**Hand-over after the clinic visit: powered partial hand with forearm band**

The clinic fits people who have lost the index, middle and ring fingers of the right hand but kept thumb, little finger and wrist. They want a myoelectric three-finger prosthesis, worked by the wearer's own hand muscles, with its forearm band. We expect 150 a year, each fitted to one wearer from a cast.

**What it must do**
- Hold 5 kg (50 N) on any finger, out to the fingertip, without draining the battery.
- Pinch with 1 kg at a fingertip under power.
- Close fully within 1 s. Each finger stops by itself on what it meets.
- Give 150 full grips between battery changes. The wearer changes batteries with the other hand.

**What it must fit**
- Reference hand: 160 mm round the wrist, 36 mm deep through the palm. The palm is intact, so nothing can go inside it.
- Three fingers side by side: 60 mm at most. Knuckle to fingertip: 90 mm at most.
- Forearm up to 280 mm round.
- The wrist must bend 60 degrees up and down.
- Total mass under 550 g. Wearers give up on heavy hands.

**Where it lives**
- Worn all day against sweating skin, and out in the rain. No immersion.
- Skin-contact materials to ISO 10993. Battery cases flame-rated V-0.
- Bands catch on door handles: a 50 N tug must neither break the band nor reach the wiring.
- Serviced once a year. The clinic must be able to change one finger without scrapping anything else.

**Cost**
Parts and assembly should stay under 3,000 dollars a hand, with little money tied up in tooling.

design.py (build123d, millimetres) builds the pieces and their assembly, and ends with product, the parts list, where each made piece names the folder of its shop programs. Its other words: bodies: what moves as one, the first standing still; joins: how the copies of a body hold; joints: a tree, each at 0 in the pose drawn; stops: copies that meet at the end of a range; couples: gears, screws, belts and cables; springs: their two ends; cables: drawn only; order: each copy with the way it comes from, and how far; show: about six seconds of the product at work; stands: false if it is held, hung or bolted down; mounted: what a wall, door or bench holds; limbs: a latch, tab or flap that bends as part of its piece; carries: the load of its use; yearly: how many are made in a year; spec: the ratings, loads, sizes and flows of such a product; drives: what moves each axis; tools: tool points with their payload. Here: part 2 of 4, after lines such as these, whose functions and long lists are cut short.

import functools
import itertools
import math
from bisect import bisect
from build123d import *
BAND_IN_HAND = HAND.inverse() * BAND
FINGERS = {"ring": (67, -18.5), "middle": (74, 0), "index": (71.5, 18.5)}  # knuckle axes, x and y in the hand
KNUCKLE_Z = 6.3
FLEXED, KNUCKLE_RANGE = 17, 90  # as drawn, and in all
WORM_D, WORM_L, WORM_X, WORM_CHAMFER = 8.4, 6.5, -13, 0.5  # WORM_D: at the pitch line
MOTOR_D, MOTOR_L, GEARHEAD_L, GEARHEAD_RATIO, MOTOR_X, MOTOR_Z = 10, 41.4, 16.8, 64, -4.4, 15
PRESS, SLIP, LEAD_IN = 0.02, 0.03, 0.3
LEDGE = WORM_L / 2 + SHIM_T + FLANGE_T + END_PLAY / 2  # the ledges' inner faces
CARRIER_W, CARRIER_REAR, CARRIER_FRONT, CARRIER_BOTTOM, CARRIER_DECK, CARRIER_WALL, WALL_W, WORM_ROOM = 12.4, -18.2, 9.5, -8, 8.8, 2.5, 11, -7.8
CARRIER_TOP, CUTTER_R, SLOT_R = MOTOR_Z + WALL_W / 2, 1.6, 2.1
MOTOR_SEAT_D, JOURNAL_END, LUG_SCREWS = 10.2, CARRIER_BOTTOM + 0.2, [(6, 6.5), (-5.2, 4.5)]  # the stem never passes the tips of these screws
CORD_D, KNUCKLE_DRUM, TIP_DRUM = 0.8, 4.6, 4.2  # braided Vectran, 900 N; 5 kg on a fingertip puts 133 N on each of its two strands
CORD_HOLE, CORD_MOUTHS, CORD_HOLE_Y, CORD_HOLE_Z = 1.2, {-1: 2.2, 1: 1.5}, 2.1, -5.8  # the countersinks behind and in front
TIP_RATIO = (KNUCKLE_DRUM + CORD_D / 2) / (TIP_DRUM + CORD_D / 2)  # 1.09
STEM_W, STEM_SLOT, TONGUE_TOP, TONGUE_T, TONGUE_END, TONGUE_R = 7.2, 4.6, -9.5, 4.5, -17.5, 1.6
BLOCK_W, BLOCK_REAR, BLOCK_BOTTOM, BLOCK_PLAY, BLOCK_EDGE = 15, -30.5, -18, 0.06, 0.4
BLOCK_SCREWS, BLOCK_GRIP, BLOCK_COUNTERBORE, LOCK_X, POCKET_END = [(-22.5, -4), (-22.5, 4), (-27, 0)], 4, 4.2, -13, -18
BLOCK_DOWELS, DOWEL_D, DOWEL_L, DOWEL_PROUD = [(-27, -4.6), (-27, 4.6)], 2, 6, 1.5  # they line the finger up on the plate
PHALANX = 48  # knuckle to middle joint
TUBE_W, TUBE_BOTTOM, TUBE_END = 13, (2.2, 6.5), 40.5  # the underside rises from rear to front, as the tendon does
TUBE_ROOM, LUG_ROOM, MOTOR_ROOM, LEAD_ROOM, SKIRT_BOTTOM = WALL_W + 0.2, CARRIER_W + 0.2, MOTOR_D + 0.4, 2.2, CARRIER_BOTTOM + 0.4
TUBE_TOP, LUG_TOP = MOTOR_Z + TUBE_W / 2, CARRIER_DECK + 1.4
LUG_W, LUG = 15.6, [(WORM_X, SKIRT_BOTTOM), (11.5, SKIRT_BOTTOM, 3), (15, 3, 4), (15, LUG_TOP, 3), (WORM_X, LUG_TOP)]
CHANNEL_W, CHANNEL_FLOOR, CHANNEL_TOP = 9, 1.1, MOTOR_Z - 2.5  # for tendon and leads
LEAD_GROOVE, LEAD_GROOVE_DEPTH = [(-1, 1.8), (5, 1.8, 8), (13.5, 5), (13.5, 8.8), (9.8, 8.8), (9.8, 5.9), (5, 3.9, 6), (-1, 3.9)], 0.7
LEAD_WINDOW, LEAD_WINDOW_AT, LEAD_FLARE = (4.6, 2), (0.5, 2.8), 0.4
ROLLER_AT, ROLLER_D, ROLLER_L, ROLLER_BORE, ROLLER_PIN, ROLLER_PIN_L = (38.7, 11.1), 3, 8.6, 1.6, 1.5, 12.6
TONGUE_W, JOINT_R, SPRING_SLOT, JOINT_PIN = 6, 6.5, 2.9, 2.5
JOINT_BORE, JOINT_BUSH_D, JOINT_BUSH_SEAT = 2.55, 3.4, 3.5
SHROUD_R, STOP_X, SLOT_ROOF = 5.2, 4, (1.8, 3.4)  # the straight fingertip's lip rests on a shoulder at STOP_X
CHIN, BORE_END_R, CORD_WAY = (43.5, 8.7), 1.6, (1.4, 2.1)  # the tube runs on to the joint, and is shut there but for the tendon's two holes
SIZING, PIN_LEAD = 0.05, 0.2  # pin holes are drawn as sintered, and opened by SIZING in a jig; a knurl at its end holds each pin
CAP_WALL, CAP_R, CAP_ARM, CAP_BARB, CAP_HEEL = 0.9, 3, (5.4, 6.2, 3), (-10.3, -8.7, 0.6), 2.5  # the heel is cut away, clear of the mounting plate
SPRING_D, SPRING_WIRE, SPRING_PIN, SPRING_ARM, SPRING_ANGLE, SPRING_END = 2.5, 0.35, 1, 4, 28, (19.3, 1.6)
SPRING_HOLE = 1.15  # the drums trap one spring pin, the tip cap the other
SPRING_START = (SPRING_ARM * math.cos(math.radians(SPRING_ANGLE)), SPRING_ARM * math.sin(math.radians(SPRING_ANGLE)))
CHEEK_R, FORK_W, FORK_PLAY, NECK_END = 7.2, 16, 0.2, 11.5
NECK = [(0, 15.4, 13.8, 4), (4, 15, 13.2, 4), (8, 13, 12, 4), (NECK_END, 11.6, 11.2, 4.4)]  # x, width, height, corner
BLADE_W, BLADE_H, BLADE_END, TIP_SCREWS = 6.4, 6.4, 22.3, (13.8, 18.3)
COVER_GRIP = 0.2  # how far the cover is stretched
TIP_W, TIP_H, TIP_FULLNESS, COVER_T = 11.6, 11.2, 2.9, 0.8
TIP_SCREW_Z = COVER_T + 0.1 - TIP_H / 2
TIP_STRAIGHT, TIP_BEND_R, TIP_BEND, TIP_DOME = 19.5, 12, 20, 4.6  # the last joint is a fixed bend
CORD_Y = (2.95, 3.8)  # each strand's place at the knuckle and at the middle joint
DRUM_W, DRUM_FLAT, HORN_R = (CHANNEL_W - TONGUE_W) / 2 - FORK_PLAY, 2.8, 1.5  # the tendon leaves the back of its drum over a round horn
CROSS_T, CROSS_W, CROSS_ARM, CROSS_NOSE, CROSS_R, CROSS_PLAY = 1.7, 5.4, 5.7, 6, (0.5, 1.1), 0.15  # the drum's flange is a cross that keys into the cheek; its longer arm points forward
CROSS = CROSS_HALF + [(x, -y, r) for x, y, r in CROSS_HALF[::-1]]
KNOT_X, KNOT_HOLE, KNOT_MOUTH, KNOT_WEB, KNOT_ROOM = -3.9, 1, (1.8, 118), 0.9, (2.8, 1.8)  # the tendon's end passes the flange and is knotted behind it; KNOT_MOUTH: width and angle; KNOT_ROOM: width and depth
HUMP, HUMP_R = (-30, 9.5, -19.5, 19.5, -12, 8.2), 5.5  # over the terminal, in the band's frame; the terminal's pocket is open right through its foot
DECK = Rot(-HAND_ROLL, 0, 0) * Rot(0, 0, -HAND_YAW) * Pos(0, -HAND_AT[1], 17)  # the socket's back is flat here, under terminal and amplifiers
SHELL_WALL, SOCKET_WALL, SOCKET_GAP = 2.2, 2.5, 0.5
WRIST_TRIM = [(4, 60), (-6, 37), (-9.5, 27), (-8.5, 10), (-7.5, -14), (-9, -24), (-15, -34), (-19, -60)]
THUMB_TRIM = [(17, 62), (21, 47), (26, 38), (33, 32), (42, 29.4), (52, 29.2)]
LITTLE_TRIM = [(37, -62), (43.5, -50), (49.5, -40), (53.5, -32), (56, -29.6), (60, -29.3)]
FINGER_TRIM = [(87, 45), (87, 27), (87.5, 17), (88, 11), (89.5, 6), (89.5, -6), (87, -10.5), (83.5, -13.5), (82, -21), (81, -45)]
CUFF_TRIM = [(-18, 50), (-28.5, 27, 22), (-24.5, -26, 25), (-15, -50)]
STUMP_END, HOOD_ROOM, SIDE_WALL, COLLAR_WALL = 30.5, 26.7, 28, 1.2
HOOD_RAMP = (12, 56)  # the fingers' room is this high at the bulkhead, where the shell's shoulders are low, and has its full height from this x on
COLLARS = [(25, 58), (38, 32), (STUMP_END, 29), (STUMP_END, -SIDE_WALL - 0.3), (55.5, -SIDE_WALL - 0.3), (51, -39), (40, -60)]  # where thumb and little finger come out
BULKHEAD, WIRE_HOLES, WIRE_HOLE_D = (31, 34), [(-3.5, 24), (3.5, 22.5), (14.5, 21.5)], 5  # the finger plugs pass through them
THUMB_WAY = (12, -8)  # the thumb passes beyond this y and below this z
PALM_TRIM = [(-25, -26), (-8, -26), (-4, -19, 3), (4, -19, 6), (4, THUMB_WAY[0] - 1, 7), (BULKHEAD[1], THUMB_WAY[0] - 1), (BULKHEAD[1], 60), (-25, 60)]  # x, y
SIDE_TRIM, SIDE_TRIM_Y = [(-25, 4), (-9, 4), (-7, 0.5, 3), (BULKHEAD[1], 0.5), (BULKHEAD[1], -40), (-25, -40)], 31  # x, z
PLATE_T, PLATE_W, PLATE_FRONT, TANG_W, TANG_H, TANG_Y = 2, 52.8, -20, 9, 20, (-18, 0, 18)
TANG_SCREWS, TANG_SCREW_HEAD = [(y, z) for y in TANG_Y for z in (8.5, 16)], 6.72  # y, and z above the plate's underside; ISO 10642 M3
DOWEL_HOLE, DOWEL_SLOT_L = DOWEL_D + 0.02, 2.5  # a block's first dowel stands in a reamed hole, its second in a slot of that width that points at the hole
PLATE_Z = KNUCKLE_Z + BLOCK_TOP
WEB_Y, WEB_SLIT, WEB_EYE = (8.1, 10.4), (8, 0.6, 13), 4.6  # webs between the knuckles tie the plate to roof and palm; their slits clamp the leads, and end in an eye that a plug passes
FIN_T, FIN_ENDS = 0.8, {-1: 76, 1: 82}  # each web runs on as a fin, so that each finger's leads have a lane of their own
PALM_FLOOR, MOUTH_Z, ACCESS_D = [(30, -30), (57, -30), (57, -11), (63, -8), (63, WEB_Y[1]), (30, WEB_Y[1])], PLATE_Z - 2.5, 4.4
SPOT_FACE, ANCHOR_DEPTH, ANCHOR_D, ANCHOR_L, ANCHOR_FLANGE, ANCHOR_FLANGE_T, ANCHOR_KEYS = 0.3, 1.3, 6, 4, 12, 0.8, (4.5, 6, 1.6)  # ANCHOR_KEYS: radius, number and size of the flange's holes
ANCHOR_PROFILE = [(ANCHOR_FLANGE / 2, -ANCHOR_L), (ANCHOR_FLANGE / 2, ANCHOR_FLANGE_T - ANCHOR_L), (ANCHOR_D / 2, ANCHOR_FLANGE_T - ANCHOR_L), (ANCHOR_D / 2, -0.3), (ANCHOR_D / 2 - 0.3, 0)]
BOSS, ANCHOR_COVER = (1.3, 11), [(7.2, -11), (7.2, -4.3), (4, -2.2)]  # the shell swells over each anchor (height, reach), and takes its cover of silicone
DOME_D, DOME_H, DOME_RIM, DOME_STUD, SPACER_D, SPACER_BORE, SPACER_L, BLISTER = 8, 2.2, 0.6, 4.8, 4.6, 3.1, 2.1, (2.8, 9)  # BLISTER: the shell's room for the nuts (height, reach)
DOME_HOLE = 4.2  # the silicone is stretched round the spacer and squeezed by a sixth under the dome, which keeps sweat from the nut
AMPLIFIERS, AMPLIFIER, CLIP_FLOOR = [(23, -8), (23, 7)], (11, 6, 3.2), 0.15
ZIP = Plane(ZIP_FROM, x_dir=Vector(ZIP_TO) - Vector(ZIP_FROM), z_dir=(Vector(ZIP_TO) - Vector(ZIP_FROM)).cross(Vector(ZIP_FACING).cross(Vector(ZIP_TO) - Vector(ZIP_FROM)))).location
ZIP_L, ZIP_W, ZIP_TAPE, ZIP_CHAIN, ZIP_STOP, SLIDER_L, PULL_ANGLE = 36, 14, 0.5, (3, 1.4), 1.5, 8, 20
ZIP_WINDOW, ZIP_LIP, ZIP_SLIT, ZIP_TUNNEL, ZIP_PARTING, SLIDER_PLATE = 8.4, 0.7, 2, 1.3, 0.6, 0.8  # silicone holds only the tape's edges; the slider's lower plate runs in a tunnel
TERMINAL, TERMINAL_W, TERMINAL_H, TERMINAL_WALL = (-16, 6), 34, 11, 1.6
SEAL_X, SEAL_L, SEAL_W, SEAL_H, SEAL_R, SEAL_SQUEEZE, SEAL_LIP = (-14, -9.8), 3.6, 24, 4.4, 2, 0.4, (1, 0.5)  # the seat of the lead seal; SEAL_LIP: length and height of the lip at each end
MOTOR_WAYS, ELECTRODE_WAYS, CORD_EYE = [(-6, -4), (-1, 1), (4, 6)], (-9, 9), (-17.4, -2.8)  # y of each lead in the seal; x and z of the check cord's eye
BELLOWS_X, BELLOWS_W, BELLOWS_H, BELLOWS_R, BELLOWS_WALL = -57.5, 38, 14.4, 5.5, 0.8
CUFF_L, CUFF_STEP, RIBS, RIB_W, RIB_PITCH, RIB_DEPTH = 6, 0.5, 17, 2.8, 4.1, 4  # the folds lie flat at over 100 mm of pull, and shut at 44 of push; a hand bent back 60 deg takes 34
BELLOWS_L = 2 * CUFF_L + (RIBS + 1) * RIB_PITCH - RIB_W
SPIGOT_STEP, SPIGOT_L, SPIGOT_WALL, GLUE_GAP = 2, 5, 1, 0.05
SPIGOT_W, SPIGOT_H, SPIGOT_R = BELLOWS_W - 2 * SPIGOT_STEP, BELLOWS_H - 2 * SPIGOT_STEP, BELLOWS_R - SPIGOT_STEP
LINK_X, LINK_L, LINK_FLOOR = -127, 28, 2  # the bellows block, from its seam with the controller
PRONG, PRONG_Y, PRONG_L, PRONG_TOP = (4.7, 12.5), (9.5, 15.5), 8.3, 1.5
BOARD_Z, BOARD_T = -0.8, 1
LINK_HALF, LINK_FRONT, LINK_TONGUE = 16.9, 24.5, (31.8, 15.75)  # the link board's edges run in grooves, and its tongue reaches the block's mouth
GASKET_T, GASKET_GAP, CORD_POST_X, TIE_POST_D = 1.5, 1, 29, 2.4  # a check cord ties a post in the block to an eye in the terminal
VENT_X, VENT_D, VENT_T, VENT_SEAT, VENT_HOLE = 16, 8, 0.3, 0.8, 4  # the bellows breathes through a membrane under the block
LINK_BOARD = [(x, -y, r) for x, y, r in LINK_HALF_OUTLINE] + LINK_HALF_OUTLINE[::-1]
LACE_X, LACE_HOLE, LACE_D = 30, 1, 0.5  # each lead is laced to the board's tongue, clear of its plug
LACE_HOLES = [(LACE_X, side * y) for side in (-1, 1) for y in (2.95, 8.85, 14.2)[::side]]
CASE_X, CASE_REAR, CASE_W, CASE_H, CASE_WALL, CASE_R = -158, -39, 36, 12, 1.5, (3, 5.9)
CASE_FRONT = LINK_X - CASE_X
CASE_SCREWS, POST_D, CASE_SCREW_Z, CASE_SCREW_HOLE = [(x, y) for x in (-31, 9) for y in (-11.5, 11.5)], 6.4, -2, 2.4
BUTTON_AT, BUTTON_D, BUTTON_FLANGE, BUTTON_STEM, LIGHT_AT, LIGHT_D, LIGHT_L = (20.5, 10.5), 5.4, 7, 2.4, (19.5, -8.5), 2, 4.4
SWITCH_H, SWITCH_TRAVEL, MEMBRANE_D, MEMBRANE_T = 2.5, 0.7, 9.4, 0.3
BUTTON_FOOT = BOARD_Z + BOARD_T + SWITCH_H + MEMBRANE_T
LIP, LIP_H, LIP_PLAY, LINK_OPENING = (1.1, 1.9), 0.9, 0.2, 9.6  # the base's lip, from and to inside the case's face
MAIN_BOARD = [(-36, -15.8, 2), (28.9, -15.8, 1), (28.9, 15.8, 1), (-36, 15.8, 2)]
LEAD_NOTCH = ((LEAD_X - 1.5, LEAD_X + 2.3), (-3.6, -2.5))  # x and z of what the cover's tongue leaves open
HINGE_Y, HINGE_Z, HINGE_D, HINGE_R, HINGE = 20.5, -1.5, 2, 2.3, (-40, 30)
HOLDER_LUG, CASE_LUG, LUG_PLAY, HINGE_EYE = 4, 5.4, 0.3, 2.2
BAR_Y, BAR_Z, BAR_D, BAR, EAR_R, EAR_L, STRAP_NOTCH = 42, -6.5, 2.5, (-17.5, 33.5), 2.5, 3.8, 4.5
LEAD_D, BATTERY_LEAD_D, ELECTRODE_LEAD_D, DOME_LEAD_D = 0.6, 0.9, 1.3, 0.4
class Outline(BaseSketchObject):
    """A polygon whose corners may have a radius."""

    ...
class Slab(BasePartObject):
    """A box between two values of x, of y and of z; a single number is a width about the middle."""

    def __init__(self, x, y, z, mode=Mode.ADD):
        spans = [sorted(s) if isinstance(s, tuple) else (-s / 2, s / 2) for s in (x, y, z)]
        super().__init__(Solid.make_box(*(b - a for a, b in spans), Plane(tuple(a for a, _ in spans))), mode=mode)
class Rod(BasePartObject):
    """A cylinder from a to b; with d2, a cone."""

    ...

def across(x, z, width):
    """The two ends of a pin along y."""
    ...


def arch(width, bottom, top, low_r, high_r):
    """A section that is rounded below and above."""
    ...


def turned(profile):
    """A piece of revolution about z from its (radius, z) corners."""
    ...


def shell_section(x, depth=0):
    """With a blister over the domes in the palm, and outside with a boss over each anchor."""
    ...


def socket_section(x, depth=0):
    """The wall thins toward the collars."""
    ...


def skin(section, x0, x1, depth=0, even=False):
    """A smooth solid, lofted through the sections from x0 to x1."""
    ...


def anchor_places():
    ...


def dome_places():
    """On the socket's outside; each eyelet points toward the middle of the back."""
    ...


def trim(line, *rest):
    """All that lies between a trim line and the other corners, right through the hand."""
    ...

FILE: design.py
# ================================================================ finger
def make_housing():
    """The first segment: a tube for the gearmotor, cheeks that are screwed to the carrier and trap the spindle, and a slotted tongue for the middle joint."""
    joint, ends = Plane.XZ.shift_origin((PHALANX, 0, MOTOR_Z)), list(zip((WORM_X, TUBE_END), TUBE_BOTTOM))
    root, fork = TUBE_END - 1 - PHALANX, CHANNEL_W / 2 - FORK_PLAY
    ridge = [(STOP_X, JOINT_R + 0.1, 0.3), (0, JOINT_R + 0.1, 8), (root, JOINT_R - 1.7)]  # it ends in the shoulder that stops the fingertip
    chin, over_cord = [(root, TUBE_BOTTOM[1] + 0.3 - MOTOR_Z), (CHIN[0] - PHALANX, CHIN[1] - MOTOR_Z)], -TIP_DRUM - 0.2
    bore_end, rise = MOTOR_X + MOTOR_L + LEAD_ROOM, (TUBE_BOTTOM[1] - TUBE_BOTTOM[0]) / (TUBE_END - WORM_X)
    with BuildPart() as nose:
        Rod(TUBE_W, (TUBE_END, 0, MOTOR_Z), (PHALANX, 0, MOTOR_Z))
        split(bisect_by=Plane.XY.offset(MOTOR_Z))
        Rod(2 * (CHEEK_R + 0.4), *across(PHALANX, MOTOR_Z, FORK_W), mode=Mode.SUBTRACT)
        with BuildSketch(Plane.YZ.offset(TUBE_END)):
            Outline(arch(2 * fork, MOTOR_Z, TUBE_TOP, 0, 0))
            with Locations((0, MOTOR_Z)):
                Circle(TUBE_W / 2, mode=Mode.INTERSECT)
        extrude(amount=PHALANX - TUBE_END)
        with BuildSketch(joint):  # a shroud round the tendon's drums
            Outline([(root, over_cord), (chin[-1][0], over_cord), (chin[-1][0], 0), (STOP_X, 0), *ridge])
        extrude(amount=fork, both=True)
        with BuildSketch(joint):
            Circle(SHROUD_R)
            Outline([(0, -8), (8, -8), (8, SHROUD_R + 0.1), (0, SHROUD_R + 0.1)])
        extrude(amount=FORK_W, both=True, mode=Mode.SUBTRACT)
    with BuildPart() as housing:
        for x, bottom in ends:
            with BuildSketch(Plane.YZ.offset(x)):
                Outline(arch(TUBE_W, bottom, TUBE_TOP, 4, TUBE_W / 2))
        loft(ruled=True)
        with BuildSketch(Plane.XZ):
            Outline(LUG)
        extrude(amount=LUG_W / 2, both=True)
        add(nose.part)
        with BuildSketch(joint):
            Circle(JOINT_R)
            Outline([*chin, (-1, 0.2 - JOINT_R), (STOP_X, -3), *ridge])
        extrude(amount=TONGUE_W / 2, both=True)
        # Rooms for the carrier, the stem, the gearmotor and the tendon
        with BuildSketch(Plane.YZ.offset(WORM_X)):
            Outline(arch(TUBE_ROOM, 0, MOTOR_Z + TUBE_ROOM / 2, 0, TUBE_ROOM / 2))
        extrude(amount=MOTOR_X - WORM_X, mode=Mode.SUBTRACT)  # this shoulder seats on the carrier's wall, and passes the tendon's pull to it
        Slab((WORM_X, MOTOR_X + CUTTER_R + 0.2), TUBE_ROOM, (0, CHANNEL_TOP), mode=Mode.SUBTRACT)
        Slab((WORM_X, CARRIER_FRONT + 0.3), LUG_ROOM, (2 * CARRIER_BOTTOM, CARRIER_DECK + 0.2), mode=Mode.SUBTRACT)
        Slab((WORM_X, LUG[2][0]), STEM_W + 1.2, (2 * CARRIER_BOTTOM, CARRIER_DECK), mode=Mode.SUBTRACT)
        with BuildSketch(Plane.XY.offset(MOTOR_Z)):  # the leads cross the motor's end here, however it is clocked
            Outline([(MOTOR_X, 0), (bore_end, 0), (bore_end, MOTOR_ROOM / 2, BORE_END_R), (MOTOR_X, MOTOR_ROOM / 2)])
        revolve(axis=Axis((0, 0, MOTOR_Z), (1, 0, 0)), mode=Mode.SUBTRACT)
        for x in (WORM_X, ROLLER_AT[0]):
            with BuildSketch(Plane.YZ.offset(x)):
                Outline(arch(CHANNEL_W, TUBE_BOTTOM[0] + rise * (x - WORM_X) + CHANNEL_FLOOR, CHANNEL_TOP, 1.5, 0.5))
        loft(ruled=True, mode=Mode.SUBTRACT)
        Rod(ROLLER_D + 0.5, *across(*ROLLER_AT, CHANNEL_W), mode=Mode.SUBTRACT)
        for side in (-1, 1):  # the leads' way between motor and roller
            Rod(LEAD_ROOM - 0.2, (bore_end - 10, side * (CHANNEL_W / 2 - 1), CHANNEL_TOP - 1.6), (bore_end - 1, side * CHANNEL_W / 2, CHANNEL_TOP), mode=Mode.SUBTRACT)
        with BuildSketch(Plane.YZ.offset(ROLLER_AT[0] - 1)):
            with GridLocations(2 * CORD_Y[1], 0, 2, 1), Locations((0, MOTOR_Z + over_cord - CORD_WAY[1] / 2)):
                RectangleRounded(*CORD_WAY, 0.4)
        extrude(amount=TUBE_END - ROLLER_AT[0] + 1, mode=Mode.SUBTRACT)
        with BuildSketch(Plane.XZ):  # the leads are bedded in silicone in a groove inside either cheek, and come out by a flared window
            Outline(LEAD_GROOVE)
        extrude(amount=LUG_ROOM / 2 + LEAD_GROOVE_DEPTH, both=True, mode=Mode.SUBTRACT)
        for side in (-1, 1):
            for y, flare in ((LUG_ROOM / 2, -LEAD_FLARE / 2), (LUG_W / 2, LEAD_FLARE)):
                with BuildSketch(Plane.XZ.offset(side * y)):
                    with Locations(LEAD_WINDOW_AT):
                        SlotOverall(*(size + 2 * flare for size in LEAD_WINDOW))
            loft(mode=Mode.SUBTRACT)
        Slab((CAP_BARB[0] - 0.1, CAP_BARB[1] - 0.1), 2 * LUG_W, CAP_ARM[2] + 0.6, mode=Mode.SUBTRACT)  # catches for the cap
        with BuildSketch(joint):  # the return spring's slot, roofed over the bush
            Outline([(-1, -8), (8, -8), (8, 8), (SLOT_ROOF[0], 8), SLOT_ROOF, (-1, SLOT_ROOF[1])])
        extrude(amount=SPRING_SLOT / 2, both=True, mode=Mode.SUBTRACT)
        for x, z in LUG_SCREWS:
            Rod(2.2, *across(x, z, LUG_W), mode=Mode.SUBTRACT)
            for side in (-1, 1):
                Rod(4.5, (x, side * LUG_W / 2, z), (x, side * (LUG_W / 2 - 1.25), z), 2, mode=Mode.SUBTRACT)
        Rod(ROLLER_PIN - SIZING, *across(*ROLLER_AT, TUBE_W), mode=Mode.SUBTRACT)
        Rod(JOINT_BUSH_SEAT, *across(PHALANX, MOTOR_Z, TONGUE_W), mode=Mode.SUBTRACT)
        Rod(SPRING_HOLE, *across(PHALANX + SPRING_START[0], MOTOR_Z + SPRING_START[1], TONGUE_W), mode=Mode.SUBTRACT)
    return housing.part


def make_knuckle_cap():
    # Guards the gears from behind: a box over the ledges and a dome over the mitres; two arms beside the worm snap into the housing
    rear, (inner, outer, height), (catch, nose, depth) = WORM_X - TUBE_W / 2, CAP_ARM, CAP_BARB
    with BuildPart() as cap:
        for inset, mode in ((0, Mode.ADD), (CAP_WALL, Mode.SUBTRACT)):
            r, top = TUBE_W / 2 - inset, CARRIER_DECK + 0.2 + CAP_WALL - inset
            with BuildSketch(Plane.XZ):
                Outline([(rear + inset, SKIRT_BOTTOM), (WORM_X, SKIRT_BOTTOM), (WORM_X, top), (rear + inset, top, CAP_R - inset)])
            extrude(amount=LUG_ROOM / 2 + CAP_WALL - inset, both=True, mode=mode)
            with BuildSketch(Plane.YZ.offset(WORM_X)):
                Outline([(0, LEDGE + 1), (r - 0.1, LEDGE + 1), (r - 0.1, MOTOR_Z + r, r - 0.2), (0, MOTOR_Z + r)])
            revolve(axis=Axis((WORM_X, 0, 0), (0, 0, 1)), revolution_arc=180, mode=mode)
        with BuildSketch(Plane.XZ):
            Outline([(rear, SKIRT_BOTTOM), (rear + CAP_WALL + CAP_HEEL, SKIRT_BOTTOM), (rear + CAP_WALL, SKIRT_BOTTOM + CAP_HEEL), (rear, SKIRT_BOTTOM + CAP_HEEL)])
        extrude(amount=LUG_W, both=True, mode=Mode.SUBTRACT)
        Slab((rear + CAP_WALL, WORM_X), 2 * LUG_W, height + 1, mode=Mode.SUBTRACT)
        for side in (-1, 1):
            with BuildSketch():
                Outline([(x, side * y) for x, y in ((rear + CAP_WALL, inner), (nose, inner), (nose, outer), (catch + 0.3, LUG_ROOM / 2 + depth), (catch, LUG_ROOM / 2 + depth), (catch, outer), (rear + CAP_WALL, outer))])
            extrude(amount=height / 2, both=True)
    return cap.part


def make_roller():
    # Keeps the tendon off the motor's end
    return turned([(ROLLER_BORE / 2, 0), (ROLLER_D / 2, 0), (ROLLER_D / 2, ROLLER_L), (ROLLER_BORE / 2, ROLLER_L)])


def make_pin(d, length):
    """Its lead-in is at z = 0; the other end is knurled, and bites into the nylon."""
    return turned([(0, 0), (d / 2 - PIN_LEAD, 0), (d / 2, PIN_LEAD), (d / 2, length - PIN_LEAD), (d / 2 - PIN_LEAD, length), (0, length)])


def make_roller_pin():
    return make_pin(ROLLER_PIN, ROLLER_PIN_L)


def make_middle_pin():
    return make_pin(JOINT_PIN, FORK_W)


def make_joint_bush():
    # Ties the halves of the tongue together; the middle pin turns in it
    return turned([(JOINT_BORE / 2, 0), (JOINT_BUSH_D / 2, 0), (JOINT_BUSH_D / 2, TONGUE_W), (JOINT_BORE / 2, TONGUE_W)])


def make_tip_drum():
    """From the cheek's inner face: the tendon's drum, its horn and the seat of its knot in one piece, so that the cord bears only on metal. It sits on the middle pin, and the tongue keeps it in its pocket."""
    with BuildPart() as drum:
        with BuildSketch():
            Outline(CROSS)
        extrude(amount=-CROSS_T)
        chamfer(drum.edges().group_by(Axis.Z)[0], LEAD_IN)
        with BuildSketch() as track:
            Circle(TIP_DRUM)
            split(bisect_by=Plane.YZ.offset(-DRUM_FLAT))
            fillet(track.vertices().group_by(Axis.X)[0], HORN_R)
        extrude(amount=DRUM_W)
        with BuildSketch(Plane.XY.offset(-KNOT_WEB)):
            with Locations((KNOT_X - CROSS_ARM / 2, 0)):
                SlotCenterToCenter(CROSS_ARM, KNOT_ROOM[0])
        extrude(amount=-CROSS_T, mode=Mode.SUBTRACT)
        with Locations((KNOT_X, 0)):
            CounterSinkHole(KNOT_HOLE / 2, KNOT_MOUTH[0] / 2, CROSS_T, KNOT_MOUTH[1])
        with Locations((0, 0, DRUM_W), Pos(0, 0, -CROSS_T) * Rot(180, 0, 0)):
            CounterSinkHole(JOINT_BORE / 2, JOINT_BORE / 2 + LEAD_IN, DRUM_W + CROSS_T, 90)
    return drum.part


def make_tip_core():
    """The fork of the middle joint, with a pocket for a drum and its knot inside each cheek, and a blade for the cap."""
    room, outer = JOINT_R + 2 * FORK_PLAY, CHANNEL_W / 2
    with BuildPart() as core:
        Rod(2 * CHEEK_R, *across(0, 0, FORK_W))
        fillet(core.edges().filter_by(GeomType.CIRCLE), 2)
        for x, width, height, corner in NECK:
            with BuildSketch(Plane.YZ.offset(x)):
                RectangleRounded(width, height, corner)
        loft()
        with BuildSketch(Plane.XZ):
            Outline([(NECK_END, -BLADE_H / 2), (BLADE_END, -BLADE_H / 2, 2.9), (BLADE_END, BLADE_H / 2, 2.9), (NECK_END, BLADE_H / 2)])
        extrude(amount=BLADE_W / 2, both=True)
        with BuildSketch(Plane.XZ):
            Circle(room)
            Outline([(0, 0), (room, 0), (room + 0.3, -2.5), (room + 3.6, -8), (-8, -8), (-8, 8), (STOP_X, 8), (STOP_X, STOP_X)])
        extrude(amount=outer, both=True, mode=Mode.SUBTRACT)
        with BuildSketch(Plane.XZ):  # the drums' pockets
            Outline(CROSS)
            offset(amount=CROSS_PLAY)
        extrude(amount=outer + CROSS_T, both=True, mode=Mode.SUBTRACT)
        Rod(KNOT_ROOM[0], *across(KNOT_X, 0, 2 * (outer + KNOT_WEB + KNOT_ROOM[1])), mode=Mode.SUBTRACT)
        Slab((0, SPRING_END[0] + 1.5), SPRING_SLOT, (0.3, CHEEK_R), mode=Mode.SUBTRACT)
        Rod(JOINT_PIN - SIZING, *across(0, 0, FORK_W), mode=Mode.SUBTRACT)
        Rod(SPRING_HOLE, *across(*SPRING_END, BLADE_W), mode=Mode.SUBTRACT)
        for x in TIP_SCREWS:
            Rod(1.3, (x, 0, -BLADE_H / 2), (x, 0, 0.9), mode=Mode.SUBTRACT)
    return core.part


@functools.cache
def fingertip(inset, start=NECK_END):
    """The solid tip: straight, then the fixed bend, then a dome."""
    stations = [(Pos(start + (TIP_STRAIGHT - start) * k / 3, 0, 0), 1) for k in range(4)]
    stations += [(Pos(TIP_STRAIGHT, 0, -TIP_BEND_R) * Rot(0, TIP_BEND * k / 2, 0) * Pos(0, 0, TIP_BEND_R), 1 - 0.03 * k) for k in (1, 2)]
    last, size = stations[-1]
    stations += [(last * Pos((TIP_DOME - inset) * math.sin(a), 0, 0), size * math.cos(a) ** 0.7) for a in map(math.radians, (22, 44, 62, 76, 86))]
    curve = lambda v: math.copysign(abs(v) ** (2 / TIP_FULLNESS), v)
    ring = [(curve(math.sin(t)) * (TIP_W / 2 - inset), -curve(math.cos(t)) * (TIP_H / 2 - inset)) for t in ((k + 0.5) * math.pi / 8 for k in range(16))]
    return Solid.make_loft([Wire([Edge.make_spline([(place * Pos(0, y * size, z * size)).position for y, z in ring], periodic=True, parameters=list(range(17)))]) for place, size in stations])


def make_tip_cap():
    # Slips over the blade, and is held by two screws
    with BuildPart() as cap:
        add(fingertip(COVER_T))
        with BuildPart(mode=Mode.SUBTRACT) as pocket:
            with BuildSketch(Plane.XZ):
                Outline([(NECK_END - 1, -BLADE_H / 2), (BLADE_END + 0.3, -BLADE_H / 2, 2.9), (BLADE_END + 0.3, BLADE_H / 2 + 0.3, 3.2), (NECK_END - 1, BLADE_H / 2 + 0.3)])
            extrude(amount=BLADE_W / 2 + 0.1, both=True)
            fillet([edge for edge in pocket.edges() if abs(edge.center().Y) > 1 and edge.center().X > NECK_END], 0.3)
        Slab((NECK_END - 1, NECK_END + 2.5), SPRING_SLOT, (0, BLADE_H / 2 + 0.7), mode=Mode.SUBTRACT)  # the spring swings up here
        for x in TIP_SCREWS:
            Rod(1.8, (x, 0, -TIP_H), (x, 0, 0), mode=Mode.SUBTRACT)
            Rod(4.4, (x, 0, TIP_SCREW_Z - 0.7), (x, 0, TIP_SCREW_Z + 0.7), 1.6, mode=Mode.SUBTRACT)
    return cap.part


def make_finger_cover():
    """Drawn as moulded: it is stretched over the cap."""
    with BuildPart() as cover:
        add(fingertip(0))
        add(fingertip(COVER_T + COVER_GRIP, NECK_END - 1), mode=Mode.SUBTRACT)
    return cover.part


def spring_ends():
    """The middles of the return spring's two pins, from the middle joint in the housing's frame."""
    return Vector(SPRING_START[0], 0, SPRING_START[1]), (Rot(0, FLEXED * TIP_RATIO, 0) * Pos(SPRING_END[0], 0, SPRING_END[1])).position


def make_return_spring():
    start, end = spring_ends()
    with BuildPart() as spring:
        with BuildSketch():
            Circle(SPRING_D / 2)
            Circle(SPRING_D / 2 - SPRING_WIRE, mode=Mode.SUBTRACT)
        extrude(amount=(end - start).length - SPRING_PIN)
    return spring.part


# ================================================================ hand
def anchor_cover(play):
    return turned([(0, ANCHOR_COVER[0][1]), *[(r + play, z + play * (k > 0)) for k, (r, z) in enumerate(ANCHOR_COVER)], (0, ANCHOR_COVER[-1][1] + play)])

def tang_screw_places():
    """On the socket's side of the bulkhead."""
    return [Plane((BULKHEAD[0], y, PLATE_Z + z), z_dir=(-1, 0, 0)).location for y, z in TANG_SCREWS]


def make_shell():
    web_end = FINGERS["middle"][0] + PLATE_FRONT
    with BuildPart() as room:
        add(skin(shell_section, -22, 94.5, SHELL_WALL))
        with BuildSketch(Plane.XZ):
            Outline([(BULKHEAD[1], PLATE_Z), (94, PLATE_Z), (94, KNUCKLE_Z + MOTOR_Z), (HOOD_RAMP[1], KNUCKLE_Z + MOTOR_Z), (BULKHEAD[1], HOOD_RAMP[0])])
        extrude(amount=HOOD_ROOM - 0.1, both=True)
        with BuildSketch(Plane.YZ.offset(BULKHEAD[0])):  # the bulkhead, open for the thumb
            Outline([(0.1 - SIDE_WALL, -30), (THUMB_WAY[0] - 1, -30), (THUMB_WAY[0] - 1, THUMB_WAY[1] + 1, 5), (29.6, THUMB_WAY[1] + 1), (29.6, 40), (0.1 - SIDE_WALL, 40)])
        extrude(amount=BULKHEAD[1] - BULKHEAD[0], mode=Mode.SUBTRACT)
        for side, (x, _), outer, bottom in ((-1, FINGERS["ring"], SIDE_WALL, -30), (1, FINGERS["index"], 29.7, MOUTH_Z - 1)):  # side walls, and ledges that the plate is bonded under
            Slab((BULKHEAD[1], 66), (side * HOOD_ROOM, side * outer), (bottom, 40), mode=Mode.SUBTRACT)
            Slab((BULKHEAD[1], x + PLATE_FRONT - 1.5), (side * 23.2, side * HOOD_ROOM), (PLATE_Z + PLATE_T, PLATE_Z + PLATE_T + 3.5), mode=Mode.SUBTRACT)
            web, middle = (side * WEB_Y[0], side * WEB_Y[1]), side * sum(WEB_Y) / 2
            Slab((BULKHEAD[1], web_end), web, (-30, 40), mode=Mode.SUBTRACT)
            Slab((web_end - WEB_SLIT[0], web_end), web, (WEB_SLIT[2] - WEB_SLIT[1], WEB_SLIT[2] + WEB_SLIT[1]))
            Rod(WEB_EYE, *[(web_end - WEB_SLIT[0] - 1, y, WEB_SLIT[2]) for y in web])
            with BuildSketch(Plane.XZ.offset(-middle)):
                Outline([(web_end, PLATE_Z + PLATE_T), (FIN_ENDS[side], PLATE_Z + PLATE_T, 8), (FIN_ENDS[side], 40), (web_end, 40)])
            extrude(amount=FIN_T / 2, both=True, mode=Mode.SUBTRACT)
    with BuildPart() as mouth:  # open beyond the palm, for the thumb and for the fingers to close
        for start, width in (((BULKHEAD[1], MOUTH_Z), -70), ((PALM_FLOOR[1][0], MOUTH_Z, 4), 20)):
            with BuildSketch(Plane.XZ.offset(HOOD_ROOM)):
                Outline([(start[0], -40), (100, -40), (100, 14), (76, MOUTH_Z, 25), start])
            extrude(amount=width)
        with BuildSketch(Plane.XY.offset(-40)):
            Outline(PALM_FLOOR)
        extrude(amount=40 + MOUTH_Z, mode=Mode.SUBTRACT)
        with BuildSketch(Plane.XY.offset(-40)):
            Outline(PALM_TRIM)
        extrude(amount=41 + THUMB_WAY[1], dir=(0, 0, 1))
        with BuildSketch(Plane.XZ.offset(-SIDE_TRIM_Y)):
            Outline(SIDE_TRIM)
        extrude(amount=30, dir=(0, 1, 0))
        with BuildSketch(Plane.XY.offset(PLATE_Z + PLATE_T)):  # the fins stay
            with Locations(*[(75, side * sum(WEB_Y) / 2) for side in (-1, 1)]):
                Rectangle(50, FIN_T)
        extrude(amount=20, mode=Mode.SUBTRACT)
    with BuildPart() as shell:
        add(skin(shell_section, -20, 92.5))
        for cut in (trim(WRIST_TRIM, (-60, -60), (-60, 60)), trim(THUMB_TRIM, (100, 33), (100, 62)), trim(LITTLE_TRIM, (100, -33), (100, -62)), trim(FINGER_TRIM, (120, -45), (120, 45))):
            add(cut, mode=Mode.SUBTRACT)
        add(room.part, mode=Mode.SUBTRACT)
        add(mouth.part, mode=Mode.SUBTRACT)
        Slab((BULKHEAD[1], 100), 2 * HOOD_ROOM, (PLATE_Z - GLUE_GAP, PLATE_Z + PLATE_T), mode=Mode.SUBTRACT)
        for kx, ky in (FINGERS["ring"], FINGERS["middle"]):  # room for the block to come off its dowels, and holes for its screws and the lock screw's key
            Slab((kx + BLOCK_REAR - 0.3, 100), (ky - BLOCK_W / 2 - 0.3, ky + BLOCK_W / 2 + 0.3), (KNUCKLE_Z + BLOCK_BOTTOM - DOWEL_PROUD - 0.4, PLATE_Z), mode=Mode.SUBTRACT)
            for x, y in (*BLOCK_SCREWS, (LOCK_X, 0)):
                Rod(ACCESS_D, (kx + x, ky + y, -24), (kx + x, ky + y, KNUCKLE_Z + BLOCK_BOTTOM), mode=Mode.SUBTRACT)
        with Locations(*tang_screw_places()):
            CounterSinkHole(1.7, TANG_SCREW_HEAD / 2, BULKHEAD[1] - BULKHEAD[0], 90)
        for y, z in WIRE_HOLES:
            Rod(WIRE_HOLE_D, (BULKHEAD[0] - 0.5, y, z), (BULKHEAD[1] + 0.5, y, z), mode=Mode.SUBTRACT)
        with BuildSketch(Plane(BAND_IN_HAND * Plane.YZ.location).offset(TERMINAL[1] + 0.2)):
            Outline(arch(TERMINAL_W + 0.6, HUMP[4], TERMINAL_H / 2, 0, 2))
        extrude(amount=-35, mode=Mode.SUBTRACT)
        with Locations(BAND_IN_HAND):
            Rod(4.3, (0, 0, 0), (0, 0, 12), mode=Mode.SUBTRACT)
            Rod(8, (0, 0, HUMP[5] - SPOT_FACE), (0, 0, 12), mode=Mode.SUBTRACT)
        with Locations(*anchor_places()):
            Rod(4.3, (0, 0, -5), (0, 0, 2), mode=Mode.SUBTRACT)
            Rod(8, (0, 0, -SPOT_FACE), (0, 0, 2), mode=Mode.SUBTRACT)
            Rod(ANCHOR_D + 0.6, (0, 0, -5), (0, 0, -ANCHOR_DEPTH), mode=Mode.SUBTRACT)
            add(anchor_cover(0.2), mode=Mode.SUBTRACT)
    return shell.part


def amplifier_places():
    return [DECK * Pos(spot) for spot in AMPLIFIERS]


@functools.cache
def socket_room():
    """The residual hand of an adult: open at the wrist, and where thumb and little finger come out."""
    with BuildPart() as room:
        add(skin(socket_section, -33, 57, SOCKET_WALL, True))
        with BuildSketch(Plane.YZ.offset(STUMP_END - SOCKET_WALL)):
            Outline([(COLLARS[3][1] - COLLAR_WALL, -40), (THUMB_WAY[0], -40), (*THUMB_WAY, 5), (COLLARS[1][1], THUMB_WAY[1]), (COLLARS[1][1], 40), (COLLARS[3][1] - COLLAR_WALL, 40)])
        extrude(amount=40, mode=Mode.SUBTRACT)
    return room.part


@functools.cache
def socket_outside():
    with BuildPart() as outside:
        add(skin(socket_section, -32, 55.5, 0, True))
        with Locations(ZIP):
            Slab((-8, ZIP_L + 1), ZIP_W + 2, (-4.5, ZIP_TAPE + ZIP_LIP))
        with Locations(*anchor_places()):
            add(anchor_cover(0))
        with Locations(BAND_IN_HAND):
            Slab((TERMINAL[0], TERMINAL[1] + 0.3), TERMINAL_W + 0.6, TERMINAL_H + 0.6, mode=Mode.SUBTRACT)
        with BuildSketch():
            Outline([*CUFF_TRIM, (-60, -50), (-60, 50)])
            Outline([*COLLARS, (100, -60), (100, 58)])
        extrude(amount=60, both=True, mode=Mode.SUBTRACT)
        with Locations(ZIP):
            Slab((-8, ZIP_L - 1), ZIP_SLIT, (-9, 3), mode=Mode.SUBTRACT)
            Slab((-8, ZIP_L + 0.5), ZIP_WINDOW, (-ZIP_TUNNEL, 5), mode=Mode.SUBTRACT)
        with Locations(*amplifier_places()):  # clips that grip the amplifiers
            Slab(AMPLIFIER[0] - 3, AMPLIFIER[1] + 3, (-1, 2))
            Slab(AMPLIFIER[0], AMPLIFIER[1] - 0.2, (CLIP_FLOOR, 3), mode=Mode.SUBTRACT)
        with Locations(*dome_places()):
            Rod(DOME_HOLE, (0, 0, -2 * SOCKET_WALL), (0, 0, 1), mode=Mode.SUBTRACT)
    return outside.part


def insert_room():
    """What the four anchors, with their threads plugged, and the zip's tape take up in the socket's wall."""
    anchor = make_anchor() + Rod(4, (0, 0, -ANCHOR_L), (0, 0, 0))
    return [place * Pos(0, 0, -ANCHOR_DEPTH) * anchor for place in anchor_places()] + [ZIP * Slab((0, ZIP_L), ZIP_W, (0, ZIP_TAPE))]


def make_socket():
    outside, room, inserts = socket_outside(), socket_room(), insert_room()
    with BuildPart() as socket:
        add(outside)
        add(room, mode=Mode.SUBTRACT)
        add(inserts, mode=Mode.SUBTRACT)
    return socket.part


def make_anchor():
    # A flanged M4 nut that is primed and moulded into the socket; the silicone runs through the flange's holes and keys it
    radius, count, d = ANCHOR_KEYS
    with BuildPart() as anchor:
        add(turned([(2, -ANCHOR_L), *ANCHOR_PROFILE, (2, 0)]))
        with PolarLocations(radius, count):
            Hole(d / 2)
    return anchor.part


def plate_outline():
    """The flat of the mounting plate, up to where the tangs begin to bend: a step for each knuckle."""
    rear, half = BULKHEAD[1] + 2 * PLATE_T, PLATE_W / 2
    (ring, middle, index), step = (x + PLATE_FRONT for x, _ in FINGERS.values()), WEB_Y[1] + 0.2
    return [(rear, -half, 1), (ring, -half, 1), (ring, -step, 1), (middle, -step, 1), (middle, step, 1), (index, step, 1), (index, half, 1), (rear, half, 1)]


def plate_holes(spots):
    return [(kx + x, ky + y) for kx, ky in FINGERS.values() for x, y in spots]


def make_mounting_plate():
    # Carries the knuckle blocks; it is bedded in epoxy between the webs and their props, and its tangs are screwed to the bulkhead
    with BuildPart() as plate:
        with BuildSketch():
            Outline(plate_outline())
        extrude(amount=PLATE_T)
        x = BULKHEAD[1]
        for y in TANG_Y:
            with BuildSketch(Plane.XZ.offset(-y)):
                Outline([(x, TANG_H), (x, 0, 2 * PLATE_T), (x + 3 * PLATE_T, 0), (x + 3 * PLATE_T, PLATE_T), (x + PLATE_T, PLATE_T, PLATE_T), (x + PLATE_T, TANG_H)])
            extrude(amount=TANG_W / 2, both=True)
        with Locations(*plate_holes(BLOCK_SCREWS)):
            Hole(1)  # M2
        with Locations(*plate_holes(BLOCK_DOWELS[:1])):
            Hole(DOWEL_HOLE / 2)
        with BuildSketch():
            with Locations(*plate_holes(BLOCK_DOWELS[1:])):
                SlotOverall(DOWEL_SLOT_L, DOWEL_HOLE, rotation=90)
        extrude(amount=PLATE_T, mode=Mode.SUBTRACT)
        for y, z in TANG_SCREWS:
            Rod(3, (x, y, z), (x + PLATE_T, y, z), mode=Mode.SUBTRACT)  # M3
    return plate.part


def make_dome():
    # The electrode's skin contact, on an M3 stud
    with BuildPart() as dome:
        with BuildSketch(Plane.XZ):
            with BuildLine():
                Polyline((0, -DOME_H), (0, DOME_STUD), (1.2, DOME_STUD), (1.5, DOME_STUD - 0.3), (1.5, 0), (DOME_D / 2, 0), (DOME_D / 2, -DOME_RIM))
                TangentArc((0, -DOME_H), (DOME_D / 2, -DOME_RIM), tangent=(1, 0))
            make_face()
        revolve(axis=Axis.Z)
    return dome.part


def make_spacer():
    # Takes the nut's load off the silicone
    return turned([(SPACER_BORE / 2, 0), (SPACER_D / 2, 0), (SPACER_D / 2, SPACER_L), (SPACER_BORE / 2, SPACER_L)])


def make_amplifier():
    with BuildPart() as amplifier:
        Slab(*AMPLIFIER[:2], (0, AMPLIFIER[2]))
        fillet(amplifier.edges().group_by(Axis.Z)[-1], 0.8)
    return amplifier.part


def make_zip():
    # Its two rows of coils are drawn side by side, with the parting that the slider's wedge runs in
    with BuildPart() as zipper:
        Slab((0, ZIP_L), ZIP_W, (0, ZIP_TAPE))
        Slab((0, ZIP_L), ZIP_CHAIN[0], (0, ZIP_CHAIN[1]))
        with Locations(*[(x + 0.5, 0, 0) for x in range(2, ZIP_L - 2)]):
            Slab(0.3, ZIP_CHAIN[0], (ZIP_CHAIN[1] - 0.4, ZIP_CHAIN[1]), mode=Mode.SUBTRACT)
        for x in (0, ZIP_L - ZIP_STOP):
            Slab((x, x + ZIP_STOP), ZIP_CHAIN[0] + 2, (0, ZIP_CHAIN[1] + 0.6))
        Slab((0, ZIP_L - ZIP_STOP), ZIP_PARTING, (0, 3), mode=Mode.SUBTRACT)
    return zipper.part


def make_zip_slider():
    with BuildPart() as slider:
        for z, thickness in ((ZIP_TAPE + 0.05, 2), (-0.05 - SLIDER_PLATE, SLIDER_PLATE)):
            with BuildSketch(Plane.XY.offset(z)):
                Outline([(SLIDER_L / 2, 2.5), (-SLIDER_L / 2, 3.8, 2), (-SLIDER_L / 2, -3.8, 2), (SLIDER_L / 2, -2.5)])
            extrude(amount=thickness)
        Slab(SLIDER_L, ZIP_CHAIN[0] + 0.1, (0, ZIP_CHAIN[1] + 0.05), mode=Mode.SUBTRACT)
        Slab((-SLIDER_L / 2, -1), ZIP_PARTING - 0.1, (-0.1, 2))
        with BuildSketch(Plane.XZ):
            Outline([(-3.5, 2.5), (3.5, 2.5), (3.5, 5.8, 1.5), (-3.5, 5.8, 1.5)])
            with Locations((0, 3.8)):
                SlotOverall(5, 1.6, mode=Mode.SUBTRACT)
        extrude(amount=1, both=True)
    return slider.part


def make_zip_pull():
    """A cord through the slider's bridge, with a knot at its end."""
    with BuildPart() as pull:
        with Locations((2.6, 0, 0)):
            Torus(2.2, 0.5)
        Rod(1.2, (4.8, 0, 0), (17, 0, 0))
        with Locations((17, 0, 0)):
            Sphere(1.1)
    return pull.part


# ================================================================ terminal, bellows and block
def make_terminal():
    """From its screw; the leads come in by the window in its floor, and pass a wall whose seat holds their seal."""
    (rear, front), wall = TERMINAL, (SEAL_X[0] - SEAL_LIP[0], SEAL_X[1] + SEAL_LIP[0])
    with BuildPart() as terminal:
        with BuildSketch(Plane.YZ.offset(rear)):
            RectangleRounded(TERMINAL_W, TERMINAL_H, 2.2)
        extrude(amount=front - rear)
        with BuildSketch(Plane.YZ.offset(rear)):
            RectangleRounded(SPIGOT_W, SPIGOT_H, SPIGOT_R)
        extrude(amount=-SPIGOT_L)
        chamfer(terminal.faces().sort_by(Axis.X)[0].edges() + terminal.faces().sort_by(Axis.X)[-1].edges(), 0.3)
        with BuildSketch(Plane.YZ.offset(front - TERMINAL_WALL)):
            RectangleRounded(SPIGOT_W - 2 * SPIGOT_WALL - 0.6, TERMINAL_H - 2 * TERMINAL_WALL, 2.4)
        extrude(amount=rear - SPIGOT_L - front, mode=Mode.SUBTRACT)
        Slab(wall, TERMINAL_W - 2, TERMINAL_H - 2)
        for (x0, x1), step in ((SEAL_X, 0), (wall, SEAL_LIP[1])):
            with BuildSketch(Plane.YZ.offset(x0)):
                RectangleRounded(SEAL_W - 2 * step, SEAL_H - 2 * step, SEAL_R - step)
            extrude(amount=x1 - x0, mode=Mode.SUBTRACT)
        chamfer([edge for edge in terminal.edges() if abs(edge.center().X - wall[1]) < 0.01 and abs(edge.center().Y) < SEAL_W / 2 and abs(edge.center().Z) < SEAL_H / 2], SEAL_LIP[1])
        Slab((CORD_EYE[0] - 2.2, wall[0]), TIE_POST_D, (1 - TERMINAL_H / 2, CORD_EYE[1] + 1.7))
        Rod(CORD_HOLE, *across(*CORD_EYE, TIE_POST_D), mode=Mode.SUBTRACT)
        Rod(10, (0, 0, -1), (0, 0, TERMINAL_H / 2))
        Rod(5, (0, 0, -1), (0, 0, TERMINAL_H / 2), mode=Mode.SUBTRACT)  # for an M4 insert
        Slab((wall[1], front), SEAL_W + 2, (-TERMINAL_H, -1), mode=Mode.SUBTRACT)
    return terminal.part


def make_lead_seal():
    # Half of a split grommet, drawn as moulded. Squeezed by 15% between the terminal's lips, two of them shut sweat out and take the leads' pull; they are drawn out again to change a finger
    with BuildPart() as seal:
        with BuildSketch(Plane.YZ.offset(SEAL_X[0])):
            RectangleRounded(SEAL_W + 2 * SEAL_SQUEEZE, SEAL_H + 2 * SEAL_SQUEEZE, SEAL_R + SEAL_SQUEEZE)
            for d, ways in ((LEAD_D, itertools.chain(*MOTOR_WAYS)), (ELECTRODE_LEAD_D, ELECTRODE_WAYS)):
                with Locations(*[(y, 0) for y in ways]):
                    Circle(d / 2, mode=Mode.SUBTRACT)
        extrude(amount=SEAL_L)
        split(bisect_by=Plane.XY)
    return seal.part


@functools.cache
def bellows_body(wall):
    """The bellows' outside along x, or with its wall the core that it is moulded on. Crests and roots are half rounds."""
    top, half, inmost = BELLOWS_H / 2, RIB_W / 2 - wall, BELLOWS_R - 0.4
    crest, root, crest_r, root_r = top - wall, top - RIB_DEPTH - wall, half - 0.05, RIB_PITCH / 2 - half - 0.05
    end, web, cuff, cuff_r = (BELLOWS_L / 2 + 6, BELLOWS_L / 2 - SPIGOT_L, (SPIGOT_H + GLUE_GAP) / 2, 0.3) if wall else (BELLOWS_L / 2, BELLOWS_L / 2 - CUFF_L, top - CUFF_STEP, 1.3)
    folds = [corner for x in (RIB_PITCH * (k - RIBS // 2) for k in range(RIBS)) for corner in ((x - half, root, root_r), (x - half, crest, crest_r), (x + half, crest, crest_r), (x + half, root, root_r))]
    rim = [(web, root, root_r), (web, cuff, cuff_r), (end, cuff), (end, top - inmost)]
    with BuildSketch(Plane.YZ) as girth:
        RectangleRounded(BELLOWS_W, BELLOWS_H, BELLOWS_R)
    with BuildPart() as body:
        with BuildSketch(Plane.XZ):
            Outline([*[(-x, *rest) for x, *rest in rim[::-1]], *folds, *rim])
        sweep(path=girth.sketch.wire())
        with BuildSketch(Plane.YZ):
            RectangleRounded(BELLOWS_W - 2 * inmost, BELLOWS_H - 2 * inmost, BELLOWS_R - inmost)
        extrude(amount=end, both=True)
    return body.part


def make_bellows():
    outside, core = bellows_body(0), bellows_body(BELLOWS_WALL)
    with BuildPart() as bellows:
        add(outside)
        add(core, mode=Mode.SUBTRACT)
    return bellows.part


def case_section(inset=0, floor=None):
    return arch(CASE_W - 2 * inset, (inset if floor is None else floor) - CASE_H / 2, CASE_H / 2 - inset, CASE_R[0] - inset if floor is None else 0.8, CASE_R[1] - inset)


def make_bellows_block():
    """A sleeve for the link board, which slides out of its rear once the controller's prongs are out."""
    with BuildPart() as block:
        with BuildSketch(Plane.YZ.offset(GASKET_GAP)):
            Outline(case_section())
        extrude(amount=LINK_L - GASKET_GAP)
        with BuildSketch(Plane.YZ.offset(LINK_L)):
            RectangleRounded(SPIGOT_W, SPIGOT_H, SPIGOT_R)
        extrude(amount=SPIGOT_L - 0.1)
        chamfer(block.faces().sort_by(Axis.X)[-1].edges(), 0.3)
        with BuildSketch(Plane.YZ):
            Outline(case_section(CASE_WALL, LINK_FLOOR))
        extrude(amount=LINK_L - CASE_WALL, mode=Mode.SUBTRACT)
        with BuildSketch(Plane.YZ.offset(LINK_L - CASE_WALL)):
            RectangleRounded(SPIGOT_W - 2 * SPIGOT_WALL, SPIGOT_H - 2 * SPIGOT_WALL - 0.6, SPIGOT_R - SPIGOT_WALL + 0.2)
        extrude(amount=SPIGOT_L + CASE_WALL, mode=Mode.SUBTRACT)
        Slab((0, LINK_FRONT + 0.1), 2 * LINK_HALF + 0.3, (BOARD_Z - 0.1, BOARD_Z + BOARD_T + 0.1), mode=Mode.SUBTRACT)
        Rod(TIE_POST_D, (CORD_POST_X, 0, -SPIGOT_H / 2), (CORD_POST_X, 0, BOARD_Z - 0.2))
        with Locations((VENT_X, 0, -CASE_H / 2)):
            Rod(VENT_D + 0.6, (0, 0, 0), (0, 0, VENT_SEAT), mode=Mode.SUBTRACT)
            Rod(VENT_HOLE, (0, 0, 0), (0, 0, LINK_FLOOR), mode=Mode.SUBTRACT)
        with Locations(*[(PRONG[0], side * PRONG[1], -CASE_H / 2) for side in (-1, 1)]):
            Rod(2.7, (0, 0, 0), (0, 0, LINK_FLOOR), mode=Mode.SUBTRACT)
            Rod(5.6, (0, 0, 0), (0, 0, 1.55), 2.5, mode=Mode.SUBTRACT)
    return block.part


def gasket_outlines():
    return case_section(), case_section(CASE_WALL, LINK_FLOOR)


def make_block_gasket():
    outer, inner = gasket_outlines()
    with BuildPart() as gasket:
        with BuildSketch():
            Outline(outer)
            Outline(inner, mode=Mode.SUBTRACT)
        extrude(amount=GASKET_T)
    return gasket.part


def make_vent():
    return turned([(0, 0), (VENT_D / 2, 0), (VENT_D / 2, VENT_T), (0, VENT_T)])


def make_link_board():
    # Slides into the grooves of the bellows block
    with BuildPart() as board:
        with BuildSketch():
            Outline(LINK_BOARD)
        extrude(amount=BOARD_T)
        with Locations(*LACE_HOLES):
            Hole(LACE_HOLE / 2)
    return board.part


# ================================================================ controller
@functools.cache
def case_body(inset):
    """The controller's outside, or the room inside it."""
    with BuildPart() as body:
        with BuildSketch(Plane.YZ.offset(CASE_REAR + inset)):
            Outline(case_section(inset))
        extrude(amount=CASE_FRONT - CASE_REAR - 2 * inset)
        fillet(body.faces().sort_by(Axis.X)[0].edges(), CASE_R[0] - 0.2 - inset)
    return body.part


def case_plan(inset):
    """The controller's outline at its seam."""
    x0, x1, y, r = CASE_REAR + inset, CASE_FRONT - inset, CASE_W / 2 - inset, CASE_R[0] - 0.2 - inset
    return [(x0, -y, r), (x1, -y), (x1, y), (x0, y, r)]


def make_controller_cover():
    # It closes over the base's lip on a bead of neutral-curing (alkoxy) silicone sealant, which also beds the battery leads under its two tongues
    outside, room, top, (notch_x, notch_z) = case_body(0), case_body(CASE_WALL), CASE_H / 2, LEAD_NOTCH
    with BuildPart() as cover:
        add(outside)
        add(room, mode=Mode.SUBTRACT)
        split(bisect_by=Plane.XY.offset(BOARD_Z))
        with BuildSketch(Plane.XY.offset(BOARD_Z)):
            Outline(case_plan(LIP[0] - LIP_PLAY))
        extrude(amount=LIP_H + LIP_PLAY, mode=Mode.SUBTRACT)
        for side in (-1, 1):
            Slab((notch_x[0] + LIP_PLAY, notch_x[1] - LIP_PLAY), (side * (CASE_W / 2 - LIP[0] + LIP_PLAY), side * CASE_W / 2), (notch_z[1], BOARD_Z))
        with Locations(*CASE_SCREWS):
            Rod(5, (0, 0, BOARD_Z + BOARD_T), (0, 0, top - 1))
            Rod(1.7, (0, 0, BOARD_Z), (0, 0, top - 1), mode=Mode.SUBTRACT)
        with Locations(BUTTON_AT):
            Rod(MEMBRANE_D, (0, 0, BUTTON_FOOT), (0, 0, top - CASE_WALL + 0.3))
            Rod(BUTTON_D + 0.5, (0, 0, 0), (0, 0, top), mode=Mode.SUBTRACT)
            Rod(BUTTON_FLANGE + 0.6, (0, 0, 0), (0, 0, top - CASE_WALL), mode=Mode.SUBTRACT)
        with Locations(LIGHT_AT):
            Rod(LIGHT_D + 2, (0, 0, top - 3.5), (0, 0, top - 1))
            Rod(LIGHT_D + 0.1, (0, 0, 0), (0, 0, top), mode=Mode.SUBTRACT)
        Slab((CASE_FRONT - 2, CASE_FRONT), LINK_OPENING, (BOARD_Z, 3.6), mode=Mode.SUBTRACT)  # for the link connector
    return cover.part


def case_lugs():
    """From and to of the controller's hinge lugs, which stand inside the holder's."""
    rear, front = HINGE[0] + HOLDER_LUG + LUG_PLAY, HINGE[1] - HOLDER_LUG - LUG_PLAY
    return [(rear, rear + CASE_LUG), (front - CASE_LUG, front)]


def make_controller_base():
    outside, room, bottom = case_body(0), case_body(CASE_WALL), -CASE_H / 2
    with BuildPart() as base:
        add(outside)
        add(room, mode=Mode.SUBTRACT)
        split(bisect_by=Plane.XY.offset(BOARD_Z), keep=Keep.BOTTOM)
        with BuildSketch(Plane.XY.offset(BOARD_Z - LIP_H)):
            Outline(case_plan(LIP[0]))
            Outline(case_plan(LIP[1]), mode=Mode.SUBTRACT)
        extrude(amount=2 * LIP_H)
        Slab((CASE_FRONT - 3, CASE_FRONT), LINK_OPENING, (BOARD_Z - 0.1, 3), mode=Mode.SUBTRACT)
        with Locations(*CASE_SCREWS):
            Rod(POST_D, (0, 0, bottom + 0.5), (0, 0, BOARD_Z))
            Rod(CASE_SCREW_HOLE, (0, 0, bottom), (0, 0, BOARD_Z), mode=Mode.SUBTRACT)
            Rod(4.6, (0, 0, bottom), (0, 0, CASE_SCREW_Z), mode=Mode.SUBTRACT)
        for side in (-1, 1):
            for x0, x1 in case_lugs():
                Rod(2 * HINGE_R, (x0, side * HINGE_Y, HINGE_Z), (x1, side * HINGE_Y, HINGE_Z))
                Slab((x0, x1), (side * (CASE_W / 2 - LIP[1]), side * HINGE_Y), (HINGE_Z - HINGE_R - 0.2, BOARD_Z))
            Rod(HINGE_EYE, (HINGE[0], side * HINGE_Y, HINGE_Z), (HINGE[1], side * HINGE_Y, HINGE_Z), mode=Mode.SUBTRACT)
            Slab(LEAD_NOTCH[0], (side * (CASE_W / 2 - 3), side * (CASE_W / 2)), (LEAD_NOTCH[1][0], 3), mode=Mode.SUBTRACT)  # the battery leads are laid in here
            Slab((CASE_FRONT - 1, CASE_FRONT + 1), (side * PRONG_Y[0], side * PRONG_Y[1]), (bottom + LINK_FLOOR, BOARD_Z))
            with BuildSketch(Plane.XY.offset(bottom + LINK_FLOOR)):
                Outline([(CASE_FRONT + 0.2, side * PRONG_Y[0]), (CASE_FRONT + PRONG_L, side * PRONG_Y[0], 1), (CASE_FRONT + PRONG_L, side * PRONG_Y[1], 1), (CASE_FRONT + 0.2, side * PRONG_Y[1])])
            extrude(amount=PRONG_TOP - bottom - LINK_FLOOR, dir=(0, 0, 1))
            Rod(3.5, (CASE_FRONT + PRONG[0], side * PRONG[1], bottom), (CASE_FRONT + PRONG[0], side * PRONG[1], PRONG_TOP), mode=Mode.SUBTRACT)  # for an M2.5 insert
    return base.part


def make_main_board():
    # Clamped between the posts of base and cover
    with BuildPart() as board:
        with BuildSketch():
            Outline(MAIN_BOARD)
        extrude(amount=BOARD_T)
        with Locations(*CASE_SCREWS):
            Hole(CASE_SCREW_HOLE / 2)
    return board.part


def button_profile():
    """From the membrane upward."""
    seat, top = CASE_H / 2 - CASE_WALL - 0.1 - BUTTON_FOOT, CASE_H / 2 + 0.3 - BUTTON_FOOT
    return [(BUTTON_STEM / 2, 0), (BUTTON_STEM / 2, seat - 0.8), (BUTTON_FLANGE / 2, seat - 0.8), (BUTTON_FLANGE / 2, seat), (BUTTON_D / 2, seat), (BUTTON_D / 2, top - 0.3), (BUTTON_D / 2 - 0.3, top)]


def make_button():
    return turned([(0, 0), *button_profile(), (0, button_profile()[-1][1])])


def make_button_seal():
    # A membrane that is bonded under the button's collar; the button presses the switch through it
    with BuildPart() as seal:
        Rod(MEMBRANE_D, (0, 0, 0), (0, 0, MEMBRANE_T))
    return seal.part


def make_hinge_pin():
    return make_pin(HINGE_D, HINGE[1] - HINGE[0])


def make_strap_bar():
    return make_pin(BAR_D, BAR[1] - BAR[0])


def make_light_pipe():
    with BuildPart() as pipe:
        Rod(LIGHT_D, (0, 0, 0), (0, 0, LIGHT_L))
    return pipe.part
